**Background**

Keyboard players want a synthesizer that goes to rehearsals in a shoulder bag and plays without a mains socket or a separate amplifier. We need a portable battery-powered monophonic synthesizer keyboard, used on a table or hung from a strap. We expect to sell 30,000 a year. The sound firmware is written separately.

**Goals**

- 32 keys, F to C, with an octave at least 120 mm wide for adult fingers.
- White keys travel at least 6 mm at the front edge. Every key sounds with no more than 1.2 N.
- Fourteen sound settings, each with its own control whose position can be read at a glance.
- Two left-hand controls. Pitch bend returns by itself from any position and needs no more than 4 N; modulation stays where it is put.
- A built-in speaker driven with at least 0.5 W on fresh cells.

**Constraints**

- Fits a bag pocket of 560 x 180 x 40 mm, strap fittings included.
- No more than 1.7 kg with cells.
- Runs on AA cells of any length from 49.2 to 50.5 mm, changed without tools. Contact must hold through a 2 g knock along the case. A full set put in backwards must do no harm.
- Also runs from our existing adaptor: 12 V, 300 mA, 5.5 x 2.1 mm plug.
- Takes 6.35 mm plugs for headphones and line, and the 3.5 mm plug of our breath sensor, which needs two depth settings.
- Takes strap ends up to 4 mm thick. Either strap point carries 40 N in the plane of the case.
- Any key survives 15 N at its front edge.
- Used indoors and on stage, 0 to 40 °C. Dust must not fall freely through the control openings.

---

**A keyboard that sets the length, cells that set the height**

The bag pocket rules the layout, so I start with the keys. F to C is 19 white keys. At the full-size pitch of about 23.5 mm they take 447 mm. With 92 mm at the left for the left hand, 25 mm at the right and 8 mm of strap pin at each end, that makes 580 mm, and the pocket is 560. A pitch of 19.6 mm gives an octave of 137.2 mm and a case of 489 mm, or 505 mm over the pins.

The speaker decides the number of cells. If a simple amplifier loses 1 V on each side of its swing, four cells put (3 - 1)² / 16 = 0.25 W into 8 ohms. Six put (4.5 - 1)² / 16 = 0.77 W. So it is six, giving 9 V.

Under the main board, the cells would lift it by about 13 mm and the slider caps from 35 to 48 mm, above the 40 mm limit. I lay them in one line along the rear edge instead, 302 mm long, beside the board. The case is then 160 mm deep, and the highest points, black keys and knobs, stand at 36 mm.

The fourteen settings go between keys and cells. Rotary knobs in one row would have 323 mm between the wheels and the grille, a pitch of 23 mm. That leaves 2 mm between 21 mm knobs, too little for fingers, so they would need two rows. Slide controls fit in one row, as close as 17.5 mm, and their caps show all settings in one look. Eleven are potentiometers with 25 mm of travel and three are switches. A fifteenth slide, set crosswise, chooses where modulation goes. Volume and the two breath depths get knobs at the front left.

**Thirty-two keys on one steel frame**

A common hinge rod is the obvious pivot, but to change one key I would have to draw it out sideways past all the others. Instead each key rocks on a rounded heel on a 1 mm galvanised steel frame, with a toe hooked underneath. Keys drop into their windows 3.5 mm forward and slide back. Acetal holders screwed on from below then stand in front of the rear legs, so no key can come out.

The heel is 79.75 mm behind the white keys' front edge. A dip of 5 degrees gives 79.75 x sin 5° = 7.0 mm there and 3.6 mm at a black key's front. Felts 1 mm thick stop the keys both ways. White keys are guided by a blade under the head in an acetal slot with 0.2 to 0.3 mm of play; black keys by their front leg in a frame window.

Thirty-two coil springs would be thirty-two pieces to place. Three combs of 0.25 mm stainless spring steel carry all 32 fingers, narrower under the black keys. Below them one silicone strip has a dome and conductive pill for each key, closing on the key board. A six by six matrix needs twelve wires to the main board.

I size the keys for 20 N at the front edge, above the 15 N asked. A white key lands on felt 21 mm behind its front, so the toe, 60 mm further back, holds down 20 x 21 / 60 = 7 N. That puts less than 10 MPa into its 6.5 x 1.5 mm leg. The weakest place is the lip in front of the felt, a 2 mm roof with edges 1 mm deeper and a section modulus of about 10 mm³: 20 x 19.5 / 10 = 39 MPa, about the limit of ABS, or 29 MPa at 15 N. Screws at its ends and near its middle carry the frame's front; further back, holders and key board lie on a rib of the lower shell.

ABS moves about 68 millionths per degree more than steel. From the frame's middle to its end screws is 194 mm, so 20 degrees of change shifts them by 0.26 mm. A 3.2 mm hole round a 2.9 mm screw allows 0.15 mm. The end holes are therefore 5.2 mm long, and a rib in the upper shell locates the frame at its middle.

**Two wheels for the left hand**

Each wheel sits directly on the shaft of a lying 90 degree potentiometer. A cradle in the lower shell carries its outer end, and two pegs on the wheel stop against the panel. Friction holds the modulation wheel. The bend wheel has a torsion spring of 0.7 mm wire with a rate of about 13.7 N mm per radian. Fitted 70 degrees wound up, it gives 17 N mm at rest and 38 N mm after the full turn. The potentiometer's friction is at most 5 N mm, so the wheel returns, and the finger needs (38 + 5) / 14.5 = 3.0 N at the rim.

**Keeping the cells in touch**

A coil spring at the minus end takes up the difference between short and long cells: with six at 49.2 mm it is still compressed by about 5 mm, for an estimated 4 N. At the other end the plus contact is backed by a wall 0.3 mm behind it. Two guards stand 0.7 mm in front of it, so a plus pip reaches the contact and a flat minus end does not. The door snaps in.

**Making 30,000**

Shells, door, keys, caps, knobs and wheels are injection moulded in ABS, the holders in acetal, with draft and cored-out sections. Sockets and strap screws leave the case through notches that open at the seam, so the shells need no side cores for them. The white keys need eight shapes, the black keys one. Frame, combs, clamps, contacts and plate nuts are stamped. The contact strip is compression moulded over its pills. Key felts, spacer film and speaker gasket are die cut; the felt dust masks are laser cut, with 0.4 mm slits whose lips wipe the slide levers and holes that wipe the knobs and wheels. Strap pins are turned brass, and the two wire springs are coiled. Potentiometers, switches, sockets, speaker, lamp, feet, warning label and screws are bought.

**Building it face down**

The keyboard is built first: frame, felts, keys, combs, holders, contact strip, key board. The bend wheel and its spring go onto their potentiometer; then the controls are soldered to the main board and the other wheel is pressed on. The wheels' masks are glued into their seats on top of the upper shell. With the shell face down, the other masks, speaker, plate nuts and strap pins go in. The keyboard swings in at 20 degrees, lips first, and the main board follows. The lower shell closes with six screws, and the feet and the warning label are stuck on below. Caps, knobs, cells and door come last.

The wall behind the plus contact goes in blind as the case closes, so its top has a funnel 3 mm deep.

**Against the brief**

- Pocket: met, 505 x 160 x 36 mm.
- Mass: not shown yet. 1.5 kg is allowed for in the design against the limit of 1.7 kg; the masses of all parts and cells have still to be added up.
- Keys: met, 32 with a 137.2 mm octave and 7.0 mm of white-key travel.
- Key force: to be tested. I estimate that white keys sound at 0.7 N and black keys at up to 1.0 N.
- Settings: met, one slide each.
- Left hand: to be tested with the felt mask that wipes the bend wheel against dust. Its drag adds to the finger's calculated 3.0 N, and the spring has only 17 - 5 = 12 N mm to spare at rest. Modulation stays by friction.
- Speaker power: to be tested, 0.77 W calculated.
- Cells: all lengths fit, as six of 50.5 mm take 303 mm of the 305.3 mm between plus contact and stop ribs. Six cells weigh about 0.14 kg, so 4 N holds them to about 2.9 g; the spring force is to be tested. The door needs no tool, but its latch force is also to be tested.
- Backwards set: met, it makes no contact. A single reversed cell further along the row is not kept out: the other five would charge it and it could leak or burst. A mark beside the door shows which way the cells lie, and a printed label there warns that one reversed cell can leak or burst. The manual repeats the warning. None of this removes the hazard, which stays open: the bay must be changed to give every cell its own guarded plus contact.
- Adaptor: to be tested. The peak of 2.7 W at 9 V is 300 mA, which leaves no reserve if a linear regulator brings the 12 V down to 9 V. So a switching regulator must be used, or the peak lowered.
- Plugs and breath depths: met, with three sockets and two knobs.
- Strap: the pins' necks are 4.5 mm long for 4 mm ends. I size for 45 N. At the neck's outer end this adds 45 x 5.7 / 4.5 = 57 N to the M3 screw, which is little; the ABS wall round it is to be tested.
- 15 N on a key: not settled. Black keys land under their front edge. A white key's lip has 29 MPa against about 39 MPa for ABS, but without the sharp corner where its hollow ends and the weaker ABS at 40 °C. Both must be worked out, and the corner rounded or the 2 mm roof thickened if they use up the difference.
- Temperature: to be tested; the long holes settle only the frame's fit.
- Dust: missed at the left side of each wheel, to be tested elsewhere. The masks at the slides leave slits of 0.4 mm. Without masks the knobs would leave 0.4 mm open all round and the wheels about 0.5 mm, so felt wipes them too. Its holes are smaller than what turns in them: 21 - 2 x 0.2 = 20.6 mm for a breath knob, 15 - 2 x 0.2 = 14.6 mm across a wheel. The knobs' mask lies under the panel. The wheels' masks lie on top of it, because at each end of a wheel's turn its rim ends above the panel's underside and a stop peg lands there. Their seats are 0.5 mm deep and leave 2 mm of panel above the pegs. But each wheel is hollow and open to the left. There the felt only reaches 0.2 mm under the rim, and a gap 15 mm long and up to 21.1 + 12.5 - 31 = 2.6 mm high stays above it. With the case tilted by 5 degrees, dust falls 2.6 x tan 5° = 0.23 mm sideways on that height and so past the felt. Before release the wheels must be closed on that side.

One trade-off stays. A key presses its dome by 1.5 mm although the contact closes after 1 mm. The hollow crown takes the rest, which adds force near the bottom: a white key needs about 0.9 N to land. The crown's life is to be tested.

design.py (build123d, millimetres) builds the pieces and their assembly, and ends with product, the parts list, where each made piece names the folder of its shop programs. Its other words: bodies: what moves as one, the first standing still; joins: how the copies of a body hold; joints: a tree, each at 0 in the pose drawn; stops: copies that meet at the end of a range; springs: their two ends; cables: drawn only; order: each copy with the way it comes from, and how far; show: about six seconds of the product at work; bends: pressed aside as the other moves; yearly: how many are made in a year; spec: the ratings, loads, sizes and flows of such a product; turn: leaves its place by turning. Part 1 of 2:

FILE: design.py
"""Portable monophonic synthesizer with 32 keys. x runs from the left end, y from the front, z from the floor."""
from math import atan2, cos, degrees, radians, sin, tan

from build123d import *


# Case
LENGTH, DEPTH, CORNER_R = 489, 160, 3
BOTTOM, RIM, SEAM, LEDGE, TOP = 2, 9.4, 10, 20, 31
WALL, FLOOR, LIP, RIB = 2.5, 2, 2, 1.2
DRAFT, RIB_DRAFT = 1, 0.5
CEILING, DECKING = TOP - WALL, BOTTOM + FLOOR
BOSS, PILOT, CLEAR, LONG_HOLE = 6, 2.3, 3.2, 5.2  # for ST2.9 tapping screws; long holes let the shell grow and shrink
TICK_W, TICK_DEEP, RECESS = 0.4, 0.3, 1
FEET = [(x, y) for x in (24, LENGTH - 24) for y in (24, DEPTH - 24)]

# Keys, F to C; places within an octave count from the left edge of its F
KEYS_X, PITCH, WHITES, KEY_GAP = 92, 19.6, 19, 0.7
OCTAVE, KEYS_END = 7 * PITCH, KEYS_X + WHITES * PITCH
KEY_FRONT, HEAD_END, BLACK_FRONT, KEY_REAR = 4, 40.8, 42, 84.5
WHITE_TOP, BLACK_TOP, KEY_LIP, BLACK_SLOT = 30.5, 36, 3, 11
SHARPS = [PITCH - 3.2, 2 * PITCH, 3 * PITCH + 3.2, 5 * PITCH - 2.8, 6 * PITCH + 2.8]
EDGES = sorted([0, 4 * PITCH, OCTAVE] + [x + side * BLACK_SLOT / 2 for x in SHARPS for side in (-1, 1)])
TAILS = dict(zip("F F# G G# A A# B C C# D D# E".split(), zip(EDGES, EDGES[1:])), **{"top C": (4 * PITCH, 5 * PITCH)})
HEADS = {**{note: i * PITCH for i, note in enumerate("FGABCDE")}, "top C": 4 * PITCH}
SECTIONS = {12: list(TAILS)[:12], 8: list(TAILS)[:7] + ["top C"]}
OCTAVES = [(KEYS_X + i * OCTAVE, keys) for i, keys in enumerate((12, 12, 8))]
CENTRE = {note: sum(tail) / 2 for note, tail in TAILS.items()}
KEYS = [(note, x + CENTRE[note]) for x, keys in OCTAVES for note in SECTIONS[keys]]
KEY_WALL, KEY_ROOF, KEY_DIP, APRON, SOLE_END = 1.5, 2, 5, 24, 36  # the dip in degrees; a white key lands on its sloped sole
LEG_Y, HOOK_Y, LEG_T, FOOT_Z = (47.5, 55), 51.5, 1.6, 14
TOE_Z, TOE_END, TOE_PLAY, HEEL_W, HEEL_R, REAR_LEG = 16, 87, 0.15, 10, 0.65, 6.5
BLADE_Y, BLADE_ASIDE, GUIDE_PLAY = (31.5, 38), 5.5, 0.2  # a white key's front guide stands between two spring fingers
BLADE_X = {note: -BLADE_ASIDE if note in ("A", "B", "E") else BLADE_ASIDE for note in HEADS}

# Key frame, springs, holders and contacts
SHEET, FLANGE, DECK, STEP_Y, FRAME_REAR, FRAME_SKIRT, FRAME_FRONT = 1, 14, 19, 21, 89, 13.5, 9
FRAME_X, FRONT_ROW, BOARD_ROW = (KEYS_X - 12, KEYS_END + 12), 13, 63
FRAME_SCREWS = [(x, y, z) for x in (KEYS_X - 7.5, KEYS_END + 7.5) for y, z in ((FRONT_ROW, FLANGE), (78, DECK))]
PIVOT_Y, PIVOT_Z = KEY_REAR - KEY_WALL / 2, DECK + HEEL_R
SLIDE_IN = 3.5  # keys are dropped in so far forward, then pushed back
WINDOWS = [*[(x + BLADE_X[note], LEG_T + 1.4, BLADE_Y[0] - SLIDE_IN - 0.4, BLADE_Y[1] + 0.6) for note, x in KEYS if note in HEADS],  # place, width, front, rear
           *[(x, LEG_T + (1.4 if note in HEADS else 0.4), LEG_Y[0] - SLIDE_IN - 0.4, HOOK_Y + 0.5) for note, x in KEYS],
           *[(x, REAR_LEG + GUIDE_PLAY, KEY_REAR - KEY_WALL - SLIDE_IN - 0.5, KEY_REAR + 0.35) for _, x in KEYS]]
DATUM_X, DATUM_NOTCH = sum(FRAME_X) / 2, (RIB + 0.3, 4.5)  # a rib of the upper shell locates the frame at its middle
FELT_W, FELT_T = 4, 1
FELTS = [(APRON + 1, DECK), (BLACK_FRONT - 0.5, DECK), (HOOK_Y + 2.5, DECK - SHEET - FELT_T)]  # under the white keys, under the black keys, over the hooks
WIDTH = {12: OCTAVE, 8: 5 * PITCH}
FRONT_HOLES = {keys: (12, wide / 2, wide - 12) for keys, wide in WIDTH.items()}
BOARD_HOLES = {12: (CENTRE["G"], CENTRE["D"]), 8: (CENTRE["G"], CENTRE["top C"])}
PEG, PEG_HOLE, PEG_X = 2.4, 2.5, {keys: wide / 2 + 8 for keys, wide in WIDTH.items()}  # locates holder and comb on the frame
PEGS = [(x + PEG_X[keys], FRONT_ROW) for x, keys in OCTAVES]
FRONT_SCREWS = [(x + dx, FRONT_ROW) for x, keys in OCTAVES for dx in FRONT_HOLES[keys]]
KEY_BOARD_SCREWS = [(x + dx, BOARD_ROW) for x, keys in OCTAVES for dx in BOARD_HOLES[keys]]
COMB_T, COMB_R, COMB_ROOT, COMB_BEND, COMB_TIP, COMB_FREE = 0.25, 3, 19, 20.5, 50, 12
WHITE_FINGER, BLACK_FINGER = (5.2, 2.6), (2.6, 1.6)  # widths at root and tip; either kind of key starts at about 0.4 N
COMB_Z = FLANGE - SHEET - COMB_T
COMB_ANGLE = degrees(atan2(FOOT_Z - FLANGE + SHEET, COMB_TIP - COMB_BEND))
CONTACT_Y, FILM_T, FILM_W, FILM_WINDOW = 53, 0.2, 12, 6
STRIP_W, STRIP_T, DOME, DOME_WEB, DOME_SLOPE, CROWN, CROWN_WALL, CROWN_TOP = 11, 1.2, 8, 0.5, 25, 4, 0.5, 12.8
PILL, PILL_T, PILL_GAP = 3, 0.5, 1  # a key presses its dome by 1.5: at 40 Shore A the web folds at 0.4 N, the pill crosses its gap, and the hollow crown takes the rest
PILL_Z = PILL_GAP - FILM_T
STRIP_PEGS = [(TAILS[note][1], 3) for note in "FB"]  # on each holder, from the strip's middle line
SEAT = 8  # under the holders' front screws

# Boards
BOARD_Z, BOARD_T, PIN_L = 7, 1.6, 3.2
BOARD_TOP = BOARD_Z + BOARD_T
BOARD_SCREWS = [(45, 35), (11, 67), (12, 110), (78, 119), (120.5, 101), (218.5, 101), (309.5, 101), (386, 133), (465, 97), (467, 149)]
BOARD_POSTS = [(x, 117) for x in (143, 178, 259, 281.5, 350)]
CASE_BOSSES = [(x, y) for x in (9, LENGTH - 9) for y in (9, DEPTH - 9)] + [(218.5, 128)]
WELLS, WELL_FLOOR = [(*xy, SEAM) for xy in CASE_BOSSES] + [(*FRONT_SCREWS[3], SEAT)], 3.5  # the front one's screw goes into the key frame
KEY_BOARD = [(85, 30), (KEYS_END + 1, 30), (KEYS_END + 1, 68), (85, 68)]
RIBBON_X, HEADER_X, RIBBON_Y = 87.5, 75, [38 + 2.5 * i for i in range(12)]
SPEAKER_PLUG = [(441, 96), (443.5, 96)]

# Slide controls: name, place, setting from the front end, ticks on the left, ticks on the right
SLIDER_Y, SLOT_W, CAP_L, CAP_W, CAP_TOP = 116.5, 5, 13, 4, 35
CAP_Z, CRUSH = TOP - RECESS + 0.5, 0.1  # crush ribs stand so far into a lever or shaft
SLIDES = {
    "Fader": [("LFO speed", 106.5, 0, 9, 9), ("glissando", 134.5, 0, 9, 0), ("pitch", 152, 12.5, 5, 0), ("PWM speed", 204.5, 0, 9, 9),
              ("cutoff", 232.5, 25, 9, 0), ("filter depth", 267.5, 0, 9, 9), ("amplifier depth", 295.5, 25, 9, 9),
              ("attack", 323.5, 0, 9, 0), ("decay", 341, 0, 9, 0), ("sustain", 358.5, 25, 9, 0), ("release", 376, 0, 9, 9)],
    "Selector": [("feet", 169.5, 15, 5, 0), ("wave", 187, 15, 5, 0)],
    "Changeover": [("resonance", 250, 0, 2, 0), ("modulation target", 45.5, 0, 2, 0)]}
CROSSWISE, CROSSWISE_Y = "modulation target", 97.5
TRAVEL = {"Fader": 25, "Selector": 20, "Changeover": 5}
SLIDE_H, LEVER_W, LEVER_T, LEVER_TOP = 7, 4, 1.2, 33.4
SLOT_MORE = LEVER_W + 2  # a lever's slot is so much longer than its travel
MASKS = {"switch": ((25.5, 65.5), (92.5, 102.5)), "left": ((101, 210), (93, 140)), "right": ((227, 381.5), (93, 140)), "knob": ((9, 84.5), (6, 65))}
MASK_T, MASK_SLIT, MASK_HOLE = 0.5, 0.4, BOSS + 2  # a lever parts the lips of its slit, which wipe it
MASK_DRY = 2  # the felt is plain, with no adhesive; glue is stencilled on the panel and stays so far from every slot and opening
MASK_WIPE = 0.2  # knobs and wheels reach so far into the felt round them

# Knobs (place, diameter, degrees from the first tick), wheels and lamp
KNOBS = {"volume": ((66, 36), 28, 240), "filter breath": ((24, 50), 21, 0), "amplifier breath": ((24, 21), 21, 0)}
KNOB_TURN, KNOB_TICKS, KNOB_FACE, KNOB_TOP, BAR_W = 300, 21, 32, 36, 4.4
WHEELS, WHEEL_Y, WHEEL_R, WHEEL_W, WHEEL_TURN = {"pitch bend": 30.5, "modulation": 60.5}, 130.5, 14.5, 15, 90
POT_H, POT_AXIS, SHAFT, FLAT, FLAT_FROM, SHAFT_L, HUB, WHEEL_FROM = 10, 12.5, 6, 4.5, 4.5, 11.5, 9, 1.5  # 6 mm D shaft
WHEEL_WEB, WHEEL_CHORD = WHEEL_FROM + WHEEL_W - 1.8, -2.5
WHEEL_SEAT, WHEEL_HOLE = (WHEEL_W + 9, 34), (WHEEL_W - 2 * MASK_WIPE, 21)  # the seat of a wheel's mask in the panel's top, and the mask's hole
JOURNAL, STOP_PEG, STUB_L, CRADLE = 4, 3.5, 2.8, (2.2, 7)  # on a wheel's outer face; the journal lies in a cradle of the lower shell
CRADLES = [(x + WHEEL_W / 2 + 0.4 + CRADLE[0] / 2, WHEEL_Y) for x in WHEELS.values()]
WIRE, COIL_R, COIL_PITCH, COIL_FROM, COIL_LEGS, COIL_FREE = 0.7, 5.5, 0.9, 7, (10.5, 15.5), -70  # wound up by 70 degrees when fitted
COIL_TURNS = 5 - WHEEL_TURN / 720
LAMP, SPACER_H = (66, 58.5), 18

# Grille and speaker
GRILLE_X, GRILLE_Y, GROOVES, GROOVE_PITCH, GROOVE_W = (392, 484), 121.5, 22, 3, 1.8
SPEAKER, SPEAKER_D, SPEAKER_H, SPEAKER_RIM, MAGNET, SOUND_HOLE = (426, 122), 66, 21, 1.5, 30, 59
CLAMP_R, CLAMP_ANGLES, CLAMP_Z, CLAMP_W, CLAMP_REACH = 39, (42, 222), 19, 8, 8
GASKET_T, SPEAKER_Z = 3, CEILING - 2  # the clamps squeeze the foam by a third

# Six AA cells (IEC R6) in line, their contacts and door
CELL_D, CELL_L, CELLS, CELL_X, CELL_Y, CELL_Z, RAIL = 14.3, 50.3, 6, 77, 148, 11.6, 3.9
RAIL_TOP = CELL_Z - ((CELL_D / 2) ** 2 - RAIL ** 2) ** 0.5
SPRING_X, SPRING_L, SPRING_FREE = CELL_X + CELLS * CELL_L, 12, 24  # 4 to 10 N on cells of 49.2 to 50.5
SPRING_D, SPRING_WIRE = 6.5, 0.6  # its end turn lies within the 7 mm flat of an R6 cell's minus
CONTACT_T, CONTACT_W, CONTACT_Z, CONTACT_SPAN, CONTACT_LEG = 0.5, 7, (6.5, 18), 5.5, 1.2
DOOR_X, DOOR_Y, DOOR_LAP, DOOR_PLAY = (CELL_X - 1.6, CELL_X + 58), (140, 155.5), 2, 0.2
SCOOP_X, SCOOP_Y = CELL_X + 22, 130  # room for a fingertip beside the first cell
LATCH_L, LATCH_T, LATCH_Z, LATCH_TOP, LATCH_LAP = 16, 2, DECKING + 0.2, DECKING + 2.5, 0.9  # frees at 3.5 N
BAY_WALL, BAY_TOP, RAMP, GUARD = 1.4, 16.5, 25, 0.7  # the ramp in degrees; the guards stand so far before the plus contact
BAY_X, BAY_Y = DOOR_X[0] - BAY_WALL, DOOR_Y[0] - BAY_WALL
LABEL_X, LABEL_Y, LABEL_T = (142, 202), (138, 154), 0.2  # the warning beside the door
LEAF_ROOM = 0.3  # behind the plus contact; with the guards' lead it stays within the 1 mm pip of an R6 cell
FUNNEL_H, FUNNEL_BACK, FUNNEL_SIDE = 3, 1, 0.5  # lead-in for the plus contact, on the tops of the end wall and the guards

# Sockets: width, length, height, axis above the board, nose, bore; 6.35 and 3.5 mm phone plugs, 5.5 x 2.1 supply plug
PHONE_JACK, MINI_JACK, NOSE_L = (16, 30, 13, 6.5, 10, 6.45), (8, 13, 6, 3, 6, 3.6), 5
PHONES_Y, LINE_Y, SUPPLY_Y, BREATH_Y, SUPPLY_W, SUPPLY_H = 111, 132, 94, 80, 9, 11  # the cells give 9 V, the adaptor 12 V, 300 mA
STRAP_Y, STRAP_Z, STRAP_L, NUT, NUT_T, NUT_COLLAR = 22, 17.2, 8, 10, 2, 1
STRAP_BASE, STRAP_NECK, STRAP_HEAD, STRAP_ROUND, STRAP_NECK_Z, STRAP_SINK = 9, 6, 12, 1, (1.2, 5.7), 6.7  # for strap ends to 4 thick; countersink for ISO 10642 M3
PORTS = [(LENGTH, (PHONES_Y, LINE_Y), PHONE_JACK), (0, (BREATH_Y,), MINI_JACK)]

# Solder pins of what stands on the main board: x, y and section; each hole is 0.3 wider
PIN_T, LUG = 0.4, (0.8, 1.9)
POT_PINS = [(x, -7.5, (0.9, PIN_T)) for x in (-2.5, 0, 2.5)] + [(x, 0, LUG) for x in (-4.8, 4.8)]
PINS = {"Fader": [(x, y, (0.8, PIN_T)) for x in (-17, 17) for y in (-2, 2)],
        "Selector": [(0, -2.5, (0.8, PIN_T))] + [(x, 2.5, (0.8, PIN_T)) for x in range(-10, 11, 5)],
        "Changeover": [(x, 0, (0.8, PIN_T)) for x in (-5, 0, 5)],
        "Breath pot": POT_PINS,
        "Volume pot": POT_PINS + [(x, 4, (0.9, PIN_T)) for x in (-2.5, 2.5)],
        "Wheel pot": [(-7, y, (0.9, PIN_T)) for y in (-2.5, 0, 2.5)] + [(-1.5, y, LUG[::-1]) for y in (-5, 5)],
        "Phone jack": [(x, 6.5 + 6.35 * i, (PIN_T, 1.2)) for x in (-5.7, 5.7) for i in range(3)],  # sleeve, ring and tip along the plug, then their break contacts
        "Breath jack": [(x, y, (1.2, PIN_T)) for x, y in ((2.5, 3.5), (2.5, 10.5), (-2.5, 11.5))],
        "Supply socket": [(x, y, (2.4, PIN_T)) for x, y in ((0, 13.7), (0, 7.7), (4.7, 10.7))],
        "Battery contact": [(CONTACT_T / 2 - CONTACT_SPAN, y, (CONTACT_T, CONTACT_LEG)) for y in (-2.5, 2.5)],
        "Lamp": [(x, 0, (0.5, PIN_T)) for x in (-1.27, 1.27)]}
MAIN_BOARD = [(16, 8), (83, 8), (83, 84), (LENGTH - NOSE_L, 84), (LENGTH - NOSE_L, 144), (473, 144), (473, 155),
              (SPRING_X + SPRING_L + CONTACT_T, 155), (SPRING_X + SPRING_L + CONTACT_T, BAY_Y - 0.4), (SCOOP_X + 2, BAY_Y - 0.4), (SCOOP_X + 2, 126),
              (67.5, 126), (67.5, 135), (BAY_X - 0.4, 135), (BAY_X - 0.4, 155), (16, 155), (16, 144), (NOSE_L, 144), (NOSE_L, 16), (16, 16)]
UP = (Align.CENTER, Align.CENTER, Align.MIN)


def at(x, y, z=0, angle=0):
    return Location((x, y, z), (0, 0, angle))


def slide_place(name, x):
    return at(x, CROSSWISE_Y) if name == CROSSWISE else at(x, SLIDER_Y, 0, 90)


def wheel_place(x, angle=WHEEL_TURN / 2):
    """On the front face of a wheel's potentiometer: z along the shaft, x so many degrees forward of upright."""
    return Location(Plane((x - WHEEL_W / 2 - WHEEL_FROM, WHEEL_Y, BOARD_TOP + POT_AXIS), (0, -sin(radians(angle)), cos(radians(angle))), (1, 0, 0)))


def knob_place(name):
    xy, _, setting = KNOBS[name]
    return at(*xy, BOARD_TOP + POT_H, 90 + KNOB_TURN / 2 - setting)


def skirt(y):
    """Height at rest of a key's lower edge that lands on the felt at y."""
    return PIVOT_Z + ((PIVOT_Y - y) * sin(radians(KEY_DIP)) - HEEL_R + FELT_T) / cos(radians(KEY_DIP))


STANDS = {**{kind: [slide_place(name, x) for name, x, *_ in row] for kind, row in SLIDES.items()},
          "Volume pot": [at(*KNOBS["volume"][0], 0, -90)],
          "Breath pot": [at(*KNOBS[name][0], 0, 90) for name in list(KNOBS)[1:]],
          "Wheel pot": [at(wheel_place(x).position.X, WHEEL_Y) for x in WHEELS.values()],
          "Phone jack": [at(LENGTH - NOSE_L, y, 0, 90) for y in (PHONES_Y, LINE_Y)],
          "Breath jack": [at(NOSE_L, BREATH_Y, 0, -90)],
          "Supply socket": [at(LENGTH - 0.5, SUPPLY_Y, 0, 90)],
          "Battery contact": [at(CELL_X, CELL_Y), at(SPRING_X + SPRING_L, CELL_Y, 0, 180)],
          "Lamp": [at(*LAMP)]}
CLAMPS = [at(*SPEAKER, 0, angle) * Pos(CLAMP_R, 0) for angle in CLAMP_ANGLES]
ENDS = [at(0, STRAP_Y), at(LENGTH, STRAP_Y, 0, 180)]  # x points into the case
STRAPS = [end * Pos((STRAP_Z - SEAM) * tan(radians(DRAFT)), 0, STRAP_Z) * Rot(0, DRAFT - 90, 0) for end in ENDS]
SPRING_HOLE = (wheel_place(WHEELS["pitch bend"], 0) * Pos(0, COIL_R, COIL_FROM + COIL_TURNS * COIL_PITCH)).position
# Holes as x, y, length along x and along y; the round ones by the knobs and wheels locate the board
BOARD_CUTS = [*[(x, y, CLEAR if x < KEYS_X else LONG_HOLE, CLEAR) for x, y in BOARD_SCREWS], (*CASE_BOSSES[-1], 11.5, 11.5), (*SPEAKER, MAGNET + 4, MAGNET + 4),
              (SPRING_HOLE.X, SPRING_HOLE.Y, 1, 1), (*CRADLES[0], 3.4, 10.5)]
KEY_BOARD_CUTS = [(*xy, CLEAR, CLEAR) for xy in KEY_BOARD_SCREWS]


def pin_holes(kind, place):
    return [(*tuple((place * Pos(x, y)).position)[:2], max(section) + 0.3) for x, y, section in PINS[kind]]


def span(middle, size):
    return middle - size / 2, middle + size / 2


def prism(plan, z, taper=0, mode=Mode.ADD):
    """A sketch extruded between two z; it narrows by the taper toward the second."""
    with BuildPart() as solid:
        extrude(Pos(0, 0, z[0]) * plan, amount=z[1] - z[0], dir=(0, 0, 1))
        if taper:
            draft(solid.faces().filter_by(Axis.Z, reverse=True), Plane.XY.offset(z[0]), taper if z[1] > z[0] else -taper)
    add(solid.part, mode=mode)


def pad(x, y, z, taper=0, mode=Mode.ADD):
    with BuildSketch() as plan:
        with Locations((sum(x) / 2, sum(y) / 2)):
            Rectangle(abs(x[1] - x[0]), abs(y[1] - y[0]))
    prism(plan.sketch, z, taper, mode)


def post(d, z, taper=0, mode=Mode.ADD):
    with BuildSketch() as plan:
        Circle(d / 2)
    prism(plan.sketch, z, taper, mode)


def case_form(inset, z, taper=DRAFT, mode=Mode.ADD):
    with BuildSketch() as plan:
        with Locations((LENGTH / 2, DEPTH / 2)):
            RectangleRounded(LENGTH - 2 * inset, DEPTH - 2 * inset, max(CORNER_R - inset, 1))
    prism(plan.sketch, z, taper, mode)


def key_well():
    pad((KEYS_X - 0.3, KEYS_END + 0.3), (-5, KEY_REAR + 0.5), (LEDGE, TOP + 1), -RIB_DRAFT, Mode.SUBTRACT)


def nose_holes():
    for x, row, (_, _, _, axis, nose, _) in PORTS:
        with Locations(*[(x, y, BOARD_TOP + axis) for y in row]):
            Cylinder(nose / 2 + 0.3, 2 * NOSE_L, rotation=(0, 90, 0), mode=Mode.SUBTRACT)

def make_upper_shell():
    with BuildPart() as shell:
        case_form(0, (SEAM, TOP))
        fillet(shell.edges().group_by(Axis.Z)[-1], 1.5)
        case_form(WALL, (SEAM, CEILING), mode=Mode.SUBTRACT)
        fillet(shell.edges().filter_by_position(Axis.Z, *span(CEILING, 0.1)), 0.5)
        case_form(WALL / 2, (SEAM, SEAM + LIP), 0, Mode.SUBTRACT)
        around = (KEYS_X - 2.7, KEYS_END + 2.7)
        pad(around, (2, KEY_REAR + 2.9), (LEDGE, CEILING), -RIB_DRAFT)
        pad(around, (2, 17), (LEDGE - FLOOR, LEDGE))
        key_well()
        pad(span(DATUM_X, RIB), (2, FRAME_FRONT + 2), (FLANGE - SHEET + 0.2, LEDGE - FLOOR), -RIB_DRAFT)
        # Screw bosses, ribs over the cells, the speaker's ring and pockets for the plate nuts
        for places, z in ((CASE_BOSSES, SEAM), (BOARD_SCREWS, BOARD_TOP), (CLAMPS, CLAMP_Z), *[([(x, y)], z) for x, y, z in FRAME_SCREWS]):
            with Locations(*places):
                post(BOSS, (z, CEILING), -RIB_DRAFT)
                post(PILOT, (z, CEILING), RIB_DRAFT, Mode.SUBTRACT)
        with Locations(*[(0, CELL_Y + side * (RAIL + RIB / 2)) for side in (-1, 1)]):
            pad((CELL_X + 3, SPRING_X + 3), span(0, RIB), (2 * CELL_Z - RAIL_TOP + 0.6, CEILING), -RIB_DRAFT)
        with Locations(SPEAKER):
            post(SPEAKER_D + 0.6 + 2 * RIB, (SPEAKER_Z - SPEAKER_RIM, CEILING), -DRAFT)
            post(SPEAKER_D + 0.6, (SPEAKER_Z - SPEAKER_RIM, CEILING), DRAFT, Mode.SUBTRACT)
        for side in (-1, 1):
            with Locations(*[end * Pos(0, side * (NUT / 2 + 0.3 + RIB / 2)) for end in ENDS]):
                pad((2, 6.6), span(0, RIB), (SEAM + LIP + 0.5, CEILING), -RIB_DRAFT)
                pad((5.4, 6.6), (0, -2.5 * side), (SEAM + LIP + 0.5, CEILING), -RIB_DRAFT)
        with Locations(*ENDS):
            pad((2, 4.6), span(0, RIB), (STRAP_Z + NUT / 2 + 0.2, CEILING), -RIB_DRAFT)  # stops the nut in line with its screw
        # Notches from the seam for sockets and strap screws
        for x, row, (wide, _, _, axis, _, _) in PORTS:
            pad(span(x, 8), (row[0] - wide / 2 - 1, row[-1] + wide / 2 + 1), (SEAM, BOARD_TOP + axis), DRAFT, Mode.SUBTRACT)
        nose_holes()
        pad(span(LENGTH, 8), span(SUPPLY_Y, SUPPLY_W + 0.8), (SEAM, BOARD_TOP + SUPPLY_H + 0.4), DRAFT, Mode.SUBTRACT)
        with Locations(*ENDS):
            pad((-1, 4), span(0, 3.6), (SEAM, STRAP_Z + 1.7), DRAFT, Mode.SUBTRACT)
        # Panel: sunk fields, openings and engraved ticks
        with BuildSketch(Plane.XY.offset(TOP)) as fields:
            for name, x, *_ in sum(SLIDES.values(), []):
                with Locations(slide_place(name, x)):
                    Rectangle(28.5 if name == CROSSWISE else 39, SLOT_W)
            with Locations(LAMP):
                Circle(2.3)
            with Locations((sum(GRILLE_X) / 2, GRILLE_Y)), GridLocations(0, GROOVE_PITCH, 1, GROOVES):
                Rectangle(GRILLE_X[1] - GRILLE_X[0], GROOVE_W)
        extrude(amount=-RECESS, mode=Mode.SUBTRACT)
        with Locations(*[(x, WHEEL_Y) for x in WHEELS.values()]):  # seats for the wheels' masks
            pad(span(0, WHEEL_SEAT[0]), span(0, WHEEL_SEAT[1]), (TOP - MASK_T, TOP + 1), mode=Mode.SUBTRACT)
        with BuildSketch(Plane.XY.offset(TOP)):
            with Locations(SPEAKER):
                Circle(SOUND_HOLE / 2)
                Rectangle(4, SOUND_HOLE + 1, mode=Mode.SUBTRACT)
            add(fields.sketch_local, mode=Mode.INTERSECT)
            for kind, travel in TRAVEL.items():
                with Locations(*STANDS[kind]):
                    Rectangle(travel + SLOT_MORE, 2.6)
            with Locations(*[(x, WHEEL_Y) for x in WHEELS.values()]):
                Rectangle(WHEEL_W + 1, 26)
            for xy, d in [(xy, d + 0.8) for xy, d, _ in KNOBS.values()] + [(LAMP, 3.6)]:
                with Locations(xy):
                    Circle(d / 2)
        extrude(amount=-WALL, mode=Mode.SUBTRACT)
        with BuildSketch(Plane.XY.offset(TOP)):
            for kind, row in SLIDES.items():
                for name, x, _, *ticks in row:
                    long = 3 if name == CROSSWISE else 7
                    with Locations(*[slide_place(name, x) * Pos(TRAVEL[kind] * (i / (n - 1) - 0.5), side * (SLOT_W / 2 + 1 + long / 2))
                                     for side, n in zip((1, -1), ticks) for i in range(n)]):
                        Rectangle(TICK_W, long)
            for xy, d, _ in KNOBS.values():
                with Locations(xy), PolarLocations(d / 2 + 2.3, KNOB_TICKS, 90 - KNOB_TURN / 2, KNOB_TURN, endpoint=True):
                    Rectangle(2, TICK_W)
        extrude(amount=-TICK_DEEP, mode=Mode.SUBTRACT)
    return shell.part


def cell_rails(x, z=(DECKING, RAIL_TOP), taper=0):
    with Locations(*[(0, CELL_Y + side * (RAIL + RIB / 2)) for side in (-1, 1)]):
        pad(x, span(0, RIB), z, taper)


def door_plate(play, mode):
    x, y = (DOOR_X[0] + play, DOOR_X[1] - play), (DOOR_Y[0] + play, DOOR_Y[1] - play)
    pad(x, y, (BOTTOM, DECKING), mode=mode)
    pad((x[0], SCOOP_X - play), (SCOOP_Y + play, y[0]), (BOTTOM, DECKING), mode=mode)
    pad((x[1], x[1] + DOOR_LAP), y, (BOTTOM, BOTTOM + FLOOR / 2), mode=mode)


def ramp(under, play=0):
    """A wedge under or over the slope that leads the last cell onto the plus contact, and that the door's end lies on."""
    low, high = (DOOR_X[0] + play, BOTTOM), (DOOR_X[0] + play + 6 * tan(radians(RAMP)), BOTTOM + 6)
    with BuildPart(mode=Mode.PRIVATE) as wedge:
        with BuildSketch(Plane.XZ.offset(-SCOOP_Y)):
            Polygon(low, high, (high[0], low[1]) if under else (low[0], high[1]), align=None)
        extrude(amount=DOOR_Y[1] - SCOOP_Y, dir=(0, 1, 0))
    return wedge.part


def battery_bay():
    high, front, end = (DECKING, BAY_TOP), SCOOP_Y - 1.5 - BAY_WALL, SPRING_X + SPRING_L - 1
    backing = CELL_X - CONTACT_T - LEAF_ROOM
    door_plate(0, Mode.SUBTRACT)
    pad((SCOOP_X - 9, SCOOP_X + 1), (SCOOP_Y - 4, SCOOP_Y), (BOTTOM, BOTTOM + RECESS), mode=Mode.SUBTRACT)  # nail notch
    cell_rails((DOOR_X[1] + 1, end))
    cell_rails((SPRING_X + 3.5, end), high, RIB_DRAFT)  # guide the spring, and stop the cells before it closes
    # Walls between the cells and the main board
    pad((SCOOP_X, end), (BAY_Y, DOOR_Y[0]), high, RIB_DRAFT)
    pad((SCOOP_X, SCOOP_X + BAY_WALL), (front, DOOR_Y[0]), high, RIB_DRAFT)
    pad((BAY_X, SCOOP_X + BAY_WALL), (front, front + BAY_WALL), high, RIB_DRAFT)
    pad((BAY_X, DOOR_X[0]), (front, DOOR_Y[1]), high, RIB_DRAFT)
    # The end wall backs the plus contact once the cells have sprung it; its guards keep a reversed cell off, and take the cells' shocks
    pad((BAY_X, backing), (DOOR_Y[0], DOOR_Y[1]), high, RIB_DRAFT)
    pad((BAY_X, CELL_X), (SCOOP_Y, DOOR_Y[1]), (BOTTOM, CONTACT_Z[0] - 0.2))
    cell_rails((DOOR_X[0], CELL_X + GUARD), (DECKING, BAY_TOP), RIB_DRAFT)
    with BuildPart(mode=Mode.PRIVATE) as funnel:  # leads wall and guards past the contact's edge as the case closes
        for z, back, side in ((BAY_TOP - FUNNEL_H, 0, 0), (BAY_TOP, FUNNEL_BACK, FUNNEL_SIDE)):
            with BuildSketch(Plane.XY.offset(z)), Locations((CELL_X, CELL_Y)):
                Rectangle(2 * (CELL_X - backing + back), 2 * (RAIL + side))
        loft(ruled=True)
    add(funnel.part, mode=Mode.SUBTRACT)
    add(ramp(under=True), mode=Mode.SUBTRACT)
    with BuildSketch(Plane.XY.offset(BOTTOM)) as symbol:  # shows which way the cells lie
        with Locations((SCOOP_X + 19, SCOOP_Y + 4)):
            Rectangle(22, 7)
        with Locations((SCOOP_X + 8, SCOOP_Y + 4)):
            Rectangle(4, 3)
        with Locations((SCOOP_X + 12.5, SCOOP_Y + 4)), PolarLocations(0, 2, angular_range=180):
            Rectangle(4.5, 1.2, mode=Mode.SUBTRACT)
    extrude(symbol.sketch, amount=TICK_DEEP, dir=(0, 0, 1), mode=Mode.SUBTRACT)


def make_lower_shell():
    with BuildPart() as shell:
        case_form(0, (RIM, BOTTOM))
        fillet(shell.edges().group_by(Axis.Z)[0], WALL)
        case_form(WALL / 2 + 0.25, (RIM, SEAM + LIP), 0)
        case_form(WALL, (SEAM + LIP, DECKING), mode=Mode.SUBTRACT)
        fillet(shell.edges().filter_by_position(Axis.Z, *span(DECKING, 0.1)), 0.5)
        # Screw wells, board supports and the wheels' cradles
        for x, y, top in WELLS:
            with Locations((x, y)):
                post(9.6, (top, DECKING), -DRAFT)
                post(6.4, (top - WELL_FLOOR, BOTTOM), -DRAFT, Mode.SUBTRACT)
                post(CLEAR, (BOTTOM, top), mode=Mode.SUBTRACT)
        with Locations(*BOARD_POSTS):
            post(BOSS, (DECKING, BOARD_Z))
            post(BOSS - 2 * RIB, (DECKING, BOARD_Z), mode=Mode.SUBTRACT)
        pad((KEYS_X, KEYS_END), span(CONTACT_Y, RIB), (DECKING, BOARD_Z))
        axle, seat = BOARD_TOP + POT_AXIS, JOURNAL + 0.4
        with Locations(*CRADLES):
            pad(span(0, CRADLE[0]), span(0, CRADLE[1]), (DECKING, axle + 1), RIB_DRAFT)
            pad(span(0, 4), span(0, seat), (axle, axle + 1), -5, Mode.SUBTRACT)
            with Locations((0, 0, axle)):
                Cylinder(seat / 2, 4, rotation=(0, 90, 0), mode=Mode.SUBTRACT)
        battery_bay()
        # Tongues that close the upper shell's notches
        for x, row, (wide, _, _, axis, _, _) in PORTS:
            pad((x, abs(x - WALL)), (row[0] - wide / 2 - 0.7, row[-1] + wide / 2 + 0.7), (RIM, BOARD_TOP + axis - 0.3), DRAFT)
        with Locations(*ENDS):
            pad((0, WALL), span(0, 3.1), (RIM, STRAP_Z - 1.7), 2 * DRAFT)
        nose_holes()
        pad(span(LENGTH, 8), span(SUPPLY_Y, SUPPLY_W + 0.8), (BOARD_TOP - 0.4, SEAM + LIP), -DRAFT, Mode.SUBTRACT)
        # Seats for the feet
        with Locations(*FEET):
            post(10.6, (BOTTOM, BOTTOM + RECESS), mode=Mode.SUBTRACT)
    return shell.part


def make_battery_door():
    front, rear, tip = SCOOP_Y + DOOR_PLAY, DOOR_Y[1] - DOOR_PLAY, SCOOP_X - DOOR_PLAY
    with BuildPart() as door:
        door_plate(DOOR_PLAY, Mode.ADD)
        add(ramp(under=False, play=DOOR_PLAY / 2), mode=Mode.SUBTRACT)
        cell_rails((CELL_X + 2, DOOR_X[1] - 1))
        with Locations((DOOR_X[0] + 10, rear), (DOOR_X[1] - 6, rear)):  # tongues
            pad(span(0, 8), (-1.4, 0), (DECKING, LATCH_Z))
            pad(span(0, 8), (-1.4, 1.5), (LATCH_Z, LATCH_Z + RIB))
        pad((CELL_X + 1, tip), (front, front + LATCH_T), (DECKING, LATCH_TOP), RIB_DRAFT)  # deepens the snap arm
        pad((CELL_X + 1, tip - LATCH_L), (front, front + 2 * LATCH_T), (DECKING, LATCH_TOP), RIB_DRAFT)  # and its root
        pad((tip - LATCH_L, tip), (front + LATCH_T, front + LATCH_T + 1.5), (BOTTOM, DECKING), mode=Mode.SUBTRACT)  # frees the snap arm
        with BuildSketch(Plane.YZ.offset(tip)):  # barb with its lead-in
            Polygon((SCOOP_Y - LATCH_LAP, LATCH_Z), (front + 1, LATCH_Z), (front + 1, LATCH_TOP), (front + 0.1, LATCH_TOP), (SCOOP_Y - LATCH_LAP, LATCH_Z + 0.3), align=None)
        extrude(amount=-4)
    return door.part


def key_legs(low, roof):
    """Under every key, about x = 0: the leg that meets spring and dome, with its hook; the heel that it rocks on; the rear leg with its toe."""
    under = DECK - SHEET
    with BuildPart() as leg:
        pad(span(0, LEG_T), LEG_Y, (FOOT_Z, roof), -RIB_DRAFT)
        fillet(leg.edges().filter_by(Axis.X).group_by(Axis.Z)[0].sort_by(Axis.Y)[0], 0.6)
        with BuildSketch(Plane.YZ), Locations((HOOK_Y, under - FELT_T)):
            RectangleRounded(8, skirt(HOOK_Y) - under + FELT_T, 0.5, align=Align.MIN)
        extrude(amount=LEG_T, both=True, mode=Mode.SUBTRACT)
    add(leg.part)
    with BuildPart() as heel:
        pad(span(0, HEEL_W), span(PIVOT_Y, KEY_WALL), (low, DECK), RIB_DRAFT)
        fillet(heel.edges().filter_by(Axis.X).group_by(Axis.Z)[0], HEEL_R)
    add(heel.part)
    with BuildSketch(Plane.YZ) as rear:
        Polygon((KEY_REAR - KEY_WALL, low), (KEY_REAR - KEY_WALL + 0.1, TOE_Z), (TOE_END, TOE_Z), (TOE_END, under - TOE_PLAY - 0.25),
                (KEY_REAR + 0.1, under - TOE_PLAY), (KEY_REAR, low), align=None)
    extrude(rear.sketch, amount=REAR_LEG / 2, both=True)


def white_plan(note, inset=0, front=KEY_FRONT):
    """A white key's head and tail from above, about the middle of its tail."""
    side = KEY_GAP / 2 + inset
    with BuildSketch() as plan:
        with Locations((HEADS[note] + PITCH / 2 - CENTRE[note], front + inset)):
            Rectangle(PITCH - 2 * side, HEAD_END - front - 2 * inset, align=(Align.CENTER, Align.MIN))
        with Locations((0, front + inset)):
            Rectangle(TAILS[note][1] - TAILS[note][0] - 2 * side, KEY_REAR - front - 2 * inset, align=(Align.CENTER, Align.MIN))
    return plan.sketch


def under_lip():
    """The room under a white key's lip and sole."""
    low, lip = skirt(SOLE_END), WHITE_TOP - KEY_LIP
    with BuildPart(mode=Mode.PRIVATE) as room:
        with BuildSketch(Plane.YZ):
            Polygon((0, low), (SOLE_END, low), (APRON, skirt(APRON)), (APRON - 0.1, lip), (0, lip), align=None)
        extrude(amount=PITCH, both=True)
    return room.part


def make_white_key(note):
    low, roof, middle = skirt(SOLE_END), WHITE_TOP - KEY_ROOF, HEADS[note] + PITCH / 2 - CENTRE[note]
    with BuildPart() as key:
        prism(white_plan(note), (low, WHITE_TOP), DRAFT)
        fillet(key.edges().group_by(Axis.Z)[-1], 0.5)
        prism(white_plan(note, KEY_WALL, APRON), (low, roof), DRAFT, Mode.SUBTRACT)
        pad(span(BLADE_X[note], RIB), (APRON + 1, HEAD_END - 1), (low, roof), -RIB_DRAFT)  # ties head and blade to the tail
        add(under_lip(), mode=Mode.SUBTRACT)
        pad(span(middle, PITCH - KEY_GAP - 2 * KEY_WALL), (KEY_FRONT + KEY_WALL, APRON - 0.5), (WHITE_TOP - KEY_LIP, roof), mode=Mode.SUBTRACT)
        with BuildPart() as blade:  # runs in the holder's guide
            pad(span(BLADE_X[note], LEG_T), BLADE_Y, (FOOT_Z, roof), -RIB_DRAFT)
            chamfer(blade.edges().group_by(Axis.Z)[0], 0.5)
        key_legs(low, roof)
    return key.part


def black_form(inset, top, mode):
    """Nearly upright between the white keys, sloped above them."""
    half, lean = (BLACK_SLOT - KEY_GAP) / 2 - inset, (top - WHITE_TOP) / (BLACK_TOP - WHITE_TOP)
    levels = [(skirt(BLACK_FRONT), 0, 0, 0), (WHITE_TOP, 0.15, 0.15, 0.15), (top, 1.4 * lean, 3.5 * lean, 0.5)]  # z; set back at the sides, front and rear
    with BuildPart() as form:
        with BuildSketch(Plane.YZ):
            Polygon(*[(KEY_REAR - inset - rear, z) for z, _, _, rear in levels], *[(BLACK_FRONT + inset + front, z) for z, _, front, _ in levels[::-1]], align=None)
        extrude(amount=BLACK_SLOT, both=True)
        with BuildSketch(Plane.XZ):
            Polygon(*[(half - side, z) for z, side, _, _ in levels], *[(side - half, z) for z, side, _, _ in levels[::-1]], align=None)
        extrude(amount=-KEY_REAR, mode=Mode.INTERSECT)
    add(form.part, mode=mode)


def make_black_key():
    roof = BLACK_TOP - KEY_ROOF
    with BuildPart() as key:
        black_form(0, BLACK_TOP, Mode.ADD)
        fillet(key.edges().group_by(Axis.Z)[-1], 0.6)
        black_form(KEY_WALL, roof, Mode.SUBTRACT)
        key_legs(skirt(BLACK_FRONT), roof)
    return key.part


def folded(path, thick, radius, wide):
    """Sheet folded along a middle line of (y, z) points, between two x."""
    with BuildSketch(Plane.YZ.offset(wide[0])) as section:
        with BuildLine():
            FilletPolyline(*path, radius=radius + thick / 2)
        trace(line_width=thick)
    extrude(section.sketch, amount=wide[1] - wide[0], dir=(1, 0, 0))


def make_key_frame():
    half = SHEET / 2
    with BuildPart() as frame:
        folded([(FRAME_FRONT, FLANGE - half), (STEP_Y + half, FLANGE - half), (STEP_Y + half, DECK - half), (FRAME_REAR - half, DECK - half), (FRAME_REAR - half, FRAME_SKIRT)], SHEET, SHEET, FRAME_X)
        for places, z in ((FRONT_SCREWS, FLANGE), (KEY_BOARD_SCREWS, DECK)):  # extruded collars, which give the tapping screws 2 of thread
            with Locations(*places):
                post(PILOT + SHEET, (z, z + SHEET))
                post(PILOT, (z - SHEET, z + SHEET), mode=Mode.SUBTRACT)
        with BuildSketch():
            with Locations(*[(x, y) for x, y, _ in FRAME_SCREWS]):
                SlotOverall(LONG_HOLE, CLEAR)
            with Locations(*PEGS):
                Circle(PEG_HOLE / 2)
            with Locations((DATUM_X, FRAME_FRONT)):
                Rectangle(*DATUM_NOTCH, align=(Align.CENTER, Align.MIN))
            for x, wide, front, rear in WINDOWS:
                with Locations((x, (front + rear) / 2)):
                    Rectangle(wide, rear - front)
        extrude(amount=DECK, mode=Mode.SUBTRACT)
    return frame.part


def make_key_felt():
    with BuildPart() as felt:
        pad((KEYS_X, KEYS_END), span(0, FELT_W), (0, FELT_T))
    return felt.part

def comb_outline(keys, tip=COMB_TIP):
    fingers = []
    for note in SECTIONS[keys][::-1]:
        root, end = WHITE_FINGER if note in HEADS else BLACK_FINGER
        fingers += [(CENTRE[note] + wide / 2, y) for wide, y in ((root, COMB_ROOT), (end, tip), (-end, tip), (-root, COMB_ROOT))]
    return [(0.3, FRAME_FRONT), (WIDTH[keys] - 0.3, FRAME_FRONT), (WIDTH[keys] - 0.3, COMB_ROOT), *fingers, (0.3, COMB_ROOT)]


def make_comb_spring(keys):
    z = COMB_Z + COMB_T / 2
    with BuildPart() as comb:
        folded([(FRAME_FRONT, z), (COMB_BEND, z), (COMB_TIP, FOOT_Z - COMB_T / 2)], COMB_T, COMB_R, (0, WIDTH[keys]))
        with BuildSketch():
            Polygon(*comb_outline(keys, COMB_TIP + 0.1), align=None)
            with Locations(*[(x, FRONT_ROW) for x in FRONT_HOLES[keys]]):
                Circle(CLEAR / 2, mode=Mode.SUBTRACT)
            with Locations((PEG_X[keys], FRONT_ROW)):
                Circle(PEG_HOLE / 2, mode=Mode.SUBTRACT)
        extrude(amount=DECK, mode=Mode.INTERSECT)
    return comb.part


def make_holder(keys):
    x, under, rear, thick = (0.3, WIDTH[keys] - 0.3), DECK - SHEET, KEY_REAR - KEY_WALL - 0.2, 1.6
    notes = SECTIONS[keys]
    with BuildPart() as holder:
        pad(x, (FRAME_FRONT, COMB_BEND - 0.5), (SEAM, COMB_Z))  # clamps the comb
        pad(x, (COMB_BEND - 0.5 - thick, COMB_BEND - 0.5), (SEAM, DECKING + 1.5), RIB_DRAFT)  # stiffens the edge that the fingers bend over
        pad(x, (CONTACT_Y - 10, rear), (SEAM, SEAM + thick))  # lies over the contact strip
        pad(x, (rear - thick, rear), (SEAM + thick, under), RIB_DRAFT)  # keeps the keys hooked in
        with Locations(*[(CENTRE[note] + BLADE_X[note], 0) for note in notes if note in HEADS]):  # guides for the white keys
            slot, wide = (BLADE_Y[0] - 0.5, BLADE_Y[1] + 1.2), LEG_T + GUIDE_PLAY + 2 * thick
            pad(span(0, wide), (COMB_ROOT, CONTACT_Y - 9), (SEAM, SEAM + thick))
            pad(span(0, wide), (slot[0] - thick, slot[1] + thick), (SEAM + thick, under), RIB_DRAFT)
            pad(span(0, thick), (COMB_BEND + 3, rear - 1), (SEAM + thick, under - FELT_T - 0.5), RIB_DRAFT)
            pad(span(0, LEG_T + GUIDE_PLAY), slot, (SEAM, under), -RIB_DRAFT, Mode.SUBTRACT)
        with Locations((0, CONTACT_Y - 8), (0, BOARD_ROW + 4)):  # rails for the key board
            pad(x, span(0, thick), (BOARD_TOP, SEAM))
        with Locations(*[(CENTRE[note], CONTACT_Y) for note in notes]):
            post(DOME + 0.4, (SEAM, SEAM + thick), mode=Mode.SUBTRACT)
            pad(span(0, WHITE_FINGER[0] - 1), (-10, 0), (SEAM, SEAM + thick), mode=Mode.SUBTRACT)  # room for the spring finger
        with Locations((PEG_X[keys], FRONT_ROW)):
            post(PEG, (COMB_Z, FLANGE))
            post(PEG, (FLANGE, FLANGE + 0.8), 25)
        with Locations(*[(dx, CONTACT_Y + dy) for dx, dy in STRIP_PEGS]):
            post(PEG, (SEAM, SEAM - STRIP_T + 0.2), DRAFT)
        with Locations(*[(hole, FRONT_ROW) for hole in FRONT_HOLES[keys]]):
            post(BOSS + 0.5, (SEAT, SEAM))
        with Locations(*[(hole, BOARD_ROW) for hole in BOARD_HOLES[keys]]):
            post(BOSS, (BOARD_TOP, SEAM))
            post(BOSS, (SEAM, under), RIB_DRAFT)
        with Locations(*[(hole, BOARD_ROW) for hole in BOARD_HOLES[keys]], *[(hole, FRONT_ROW) for hole in FRONT_HOLES[keys]]):
            post(CLEAR, (SEAT, under), mode=Mode.SUBTRACT)
    return holder.part


def make_contact_strip():
    """A silicone dome under each key, moulded over its conductive pill."""
    foot, neck, top, floor = DOME / 2, CROWN / 2, CROWN_TOP - BOARD_TOP - FILM_T, PILL_Z + PILL_T
    web, knee = DOME_WEB / cos(radians(DOME_SLOPE)), STRIP_T + (foot - neck) * tan(radians(DOME_SLOPE))
    with BuildPart() as strip:
        pad((KEYS_X, KEYS_END), span(0, STRIP_W), (0, STRIP_T))
        pad((KEYS_X, KEYS_END), span(0, 1), (0, 0.3), mode=Mode.SUBTRACT)  # vents the domes
        with BuildPart(mode=Mode.PRIVATE) as dome:
            with BuildSketch(Plane.XZ):
                Polygon((0, floor), (neck, floor), (neck, knee - web), (foot, STRIP_T - web), (foot, STRIP_T), (neck, knee),
                        (neck, top), (neck - CROWN_WALL, top), (neck - CROWN_WALL, floor + 0.6), (0, floor + 0.6), align=None)
            revolve(axis=Axis.Z)
        with Locations(*[(x, 0) for _, x in KEYS]):
            post(DOME, (0, STRIP_T), mode=Mode.SUBTRACT)
            add(dome.part)
        with Locations(*[(x + dx, dy) for x, _ in OCTAVES for dx, dy in STRIP_PEGS]):
            post(PEG_HOLE, (0, STRIP_T), mode=Mode.SUBTRACT)
    return strip.part


def make_spacer_film():
    with BuildPart() as film:
        pad((KEYS_X - 1.5, KEYS_END), span(0, FILM_W), (0, FILM_T))
        with Locations(*[(x, 0) for _, x in KEYS]):
            Box(FILM_WINDOW, FILM_WINDOW, 1, mode=Mode.SUBTRACT)
    return film.part


def make_board(outline, holes):
    with BuildPart() as board:
        with BuildSketch() as plan:
            Polygon(*outline, align=None)
            fillet(plan.vertices(), 1)
            for size in {hole[2:] for hole in holes}:
                with Locations(*[hole[:2] for hole in holes if hole[2:] == size]):
                    if size[0] == size[1]:
                        Circle(size[0] / 2, mode=Mode.SUBTRACT)
                    else:
                        SlotOverall(max(size), min(size), 90 * (size[1] > size[0]), mode=Mode.SUBTRACT)
        extrude(amount=BOARD_T)
    return board.part


def make_key_board():
    return make_board(KEY_BOARD, KEY_BOARD_CUTS + [(RIBBON_X, y, 1, 1) for y in RIBBON_Y])


def make_main_board():  # the holes for the headers and the power amplifier are left out
    return make_board(MAIN_BOARD, BOARD_CUTS + [(x, y, d, d) for kind in PINS for place in STANDS[kind] for x, y, d in pin_holes(kind, place)])


def make_dust_mask(name):
    x, y = MASKS[name]
    with BuildPart() as mask:
        pad(x, y, (0, MASK_T))
        for kind, travel in TRAVEL.items():
            with Locations(*STANDS[kind]):
                Box(travel + SLOT_MORE, MASK_SLIT, 2, mode=Mode.SUBTRACT)
        for xy, d, _ in KNOBS.values():
            with Locations(xy):
                Cylinder(d / 2 - MASK_WIPE, 2, mode=Mode.SUBTRACT)
        with Locations(*BOARD_SCREWS, *CASE_BOSSES, *[(x, y) for x, y, _ in FRAME_SCREWS], LAMP):
            Cylinder(MASK_HOLE / 2, 2, mode=Mode.SUBTRACT)
    return mask.part


def make_wheel_mask():
    with BuildPart() as mask:
        pad(span(0, WHEEL_SEAT[0] - 0.4), span(0, WHEEL_SEAT[1] - 0.4), (0, MASK_T))
        pad(span(0, WHEEL_HOLE[0]), span(0, WHEEL_HOLE[1]), (0, MASK_T), mode=Mode.SUBTRACT)
    return mask.part


def crush_rib(z):
    """A vee rib on a face through the origin that looks along +x; it rises out of the face over its first millimetre."""
    with BuildPart() as rib:
        for back, level in ((3 * CRUSH, z[0]), (0, z[0] + 1), (0, z[1])):
            with BuildSketch(Plane.XY.offset(level)):
                Polygon((back - CRUSH, 0), (0.4, -0.4), (0.4, 0.4), align=None)
        loft(ruled=True)
    add(rib.part)


def make_slider_cap():
    with BuildPart() as cap:
        pad(span(0, CAP_L), span(0, CAP_W), (CAP_Z, CAP_TOP), 2 * DRAFT)
        chamfer(cap.edges().filter_by(Axis.Y).group_by(Axis.Z)[-1], 1)
        pad(span(0, 0.6), span(0, CAP_W), (CAP_TOP - TICK_DEEP, CAP_TOP), mode=Mode.SUBTRACT)  # index
        pad(span(0, LEVER_W + 0.2), span(0, LEVER_T + 0.2), (CAP_Z, LEVER_TOP), mode=Mode.SUBTRACT)  # takes the lever
        with Locations(*[at(x, side * LEVER_T / 2, 0, side * 90) for x in (-1.4, 1.4) for side in (-1, 1)]):
            crush_rib((CAP_Z, LEVER_TOP))
        with GridLocations(8.4, 0, 2, 1):
            pad(span(0, 1.8), span(0, 1.8), (CAP_Z, LEVER_TOP - 0.3), DRAFT, Mode.SUBTRACT)
    return cap.part


def hub(end):
    """Slides on a 6 mm D shaft up to the flat's shoulder; five ribs grip its last 4 mm."""
    flat, play = FLAT - SHAFT / 2, 0.15
    post(HUB, (FLAT_FROM, end), -DRAFT)
    with BuildSketch() as bore:
        Circle(SHAFT / 2 + play)
        split(bisect_by=Plane.YZ.offset(flat + play), keep=Keep.BOTTOM)
    prism(bore.sketch, (FLAT_FROM, SHAFT_L), RIB_DRAFT, Mode.SUBTRACT)
    with Locations(at(flat, -1.5), at(flat, 1.5), *[at(0, 0, 0, angle) * Pos(SHAFT / 2, 0) for angle in (105, 180, 255)]):
        crush_rib((SHAFT_L - 5, SHAFT_L))


def make_knob(d):
    low, face, top = (z - BOARD_TOP - POT_H for z in (CEILING - 1, KNOB_FACE, KNOB_TOP))
    with BuildPart() as knob:
        pad(span(0, d + 2), span(0, BAR_W), (face, top), 2 * DRAFT)
        post(d - 1.2, (face, top), 8, Mode.INTERSECT)
        fillet(knob.edges().group_by(Axis.Z)[-1], 0.5)
        post(d, (low, face), DRAFT)
        fillet(knob.edges().filter_by(GeomType.CIRCLE).sort_by(SortBy.LENGTH)[-2], 0.4)
        post(d - 3.2, (low, SHAFT_L), DRAFT, Mode.SUBTRACT)
        hub(SHAFT_L)
        for x in ((3 - d / 2, -HUB / 2 - 0.4), (-2.5, 1.2), (HUB / 2 + 0.4, d / 2 - 3)):  # cores out the bar
            pad(x, span(0, 1.4), (SHAFT_L, top - 1.6), DRAFT, Mode.SUBTRACT)
        pad((d / 5, d / 2), span(0, 0.6), (top - TICK_DEEP, top), mode=Mode.SUBTRACT)  # index
    return knob.part


def make_wheel():
    z = (WHEEL_FROM, WHEEL_FROM + WHEEL_W)
    with BuildPart() as wheel:
        post(2 * WHEEL_R, z, DRAFT)
        with PolarLocations(WHEEL_R, 25, -84, 168, endpoint=True), Locations(Location((0, 0, WHEEL_FROM - 1), (0, -1.5 * DRAFT, 0))):  # grip ribs
            Box(0.6, 0.6, WHEEL_W + 2, align=UP, rotation=(0, 0, 45), mode=Mode.SUBTRACT)
        post(2 * WHEEL_R - 4, (z[0], WHEEL_WEB), DRAFT, Mode.SUBTRACT)
        pad((-20, WHEEL_CHORD), (-20, 20), z, -DRAFT, Mode.SUBTRACT)
        post(HUB + 0.6, (WHEEL_WEB, z[1]))
        hub(WHEEL_WEB)
        post(JOURNAL, (z[1], z[1] + STUB_L))
        with PolarLocations((CEILING - BOARD_TOP - POT_AXIS - STOP_PEG / 2) / sin(radians(WHEEL_TURN / 2)), 2, 90):  # one meets the panel at each end of the turn
            post(STOP_PEG, (z[1], z[1] + STUB_L))
        with Locations((-0.7, 0)):
            post(4, (SHAFT_L, WHEEL_WEB), DRAFT, Mode.SUBTRACT)
        pad((6, 11.5), (COIL_R + WIRE / 2 + 0.03, COIL_R + 1.8), (FLAT_FROM, WHEEL_WEB), -DRAFT)  # the spring's leg bears here
        with PolarLocations(COIL_R - 0.3, 3, -75, 150, endpoint=True):  # keep the coil in place
            pad(span(0, 2.4), span(0, 1), (COIL_FROM + COIL_TURNS * COIL_PITCH + WIRE, WHEEL_WEB), -DRAFT)
    return wheel.part


def wheel_spring_path():
    coil = Edge.make_helix(COIL_PITCH, COIL_TURNS * COIL_PITCH, COIL_R, (0, 0, COIL_FROM)).rotate(Axis.Z, 90)
    first, last = (Vector((coil % end).X, (coil % end).Y).normalized() * long for end, long in enumerate(COIL_LEGS))
    return Edge.make_line(coil @ 0 - first, coil @ 0), coil, Edge.make_line(coil @ 1, coil @ 1 + last)


def make_wheel_spring():
    path = Wire(wheel_spring_path())
    with BuildPart() as spring:
        with BuildSketch(Plane(path @ 0, z_dir=path % 0)):
            Circle(WIRE / 2)
        sweep(path=path, is_frenet=True)
    return spring.part


def make_speaker_clamp():
    y, z = SHEET / 2 - CLAMP_REACH, CLAMP_Z - SHEET / 2
    with BuildPart() as clamp:
        folded([(CLAMP_W / 2, z), (y, z), (y, SPEAKER_Z - SPEAKER_RIM)], SHEET, SHEET, span(0, CLAMP_W))
        post(CLEAR, (CLAMP_Z - SHEET, CLAMP_Z), mode=Mode.SUBTRACT)
    return clamp.part


def make_speaker_gasket():
    with BuildPart() as gasket:
        post(SPEAKER_D, (0, GASKET_T))
        post(SOUND_HOLE, (0, GASKET_T), mode=Mode.SUBTRACT)
    return gasket.part


def make_battery_contact():
    half, top = CONTACT_T / 2, CONTACT_Z[1] - CONTACT_T / 2
    with BuildPart() as contact:
        folded([(half, CONTACT_Z[0]), (half, top), (CONTACT_SPAN - half, top), (CONTACT_SPAN - half, BOARD_TOP - PIN_L)], CONTACT_T, CONTACT_T, span(0, CONTACT_W))
        with BuildSketch(Plane.XZ.offset(-CONTACT_SPAN / 2)):
            with Locations((0, BOARD_TOP / 2)):
                Rectangle(CONTACT_W, BOARD_TOP)
                with Locations(*[(y, 0) for _, y, _ in PINS["Battery contact"]]):
                    Rectangle(CONTACT_LEG, BOARD_TOP, mode=Mode.SUBTRACT)
        extrude(amount=-CONTACT_SPAN, mode=Mode.SUBTRACT)
    return contact.part


def make_battery_spring():  # the tube that its coils fill
    with BuildPart() as spring:
        post(SPRING_D, (0, SPRING_L))
        post(SPRING_D - 2 * SPRING_WIRE, (0, SPRING_L), mode=Mode.SUBTRACT)
    return spring.part
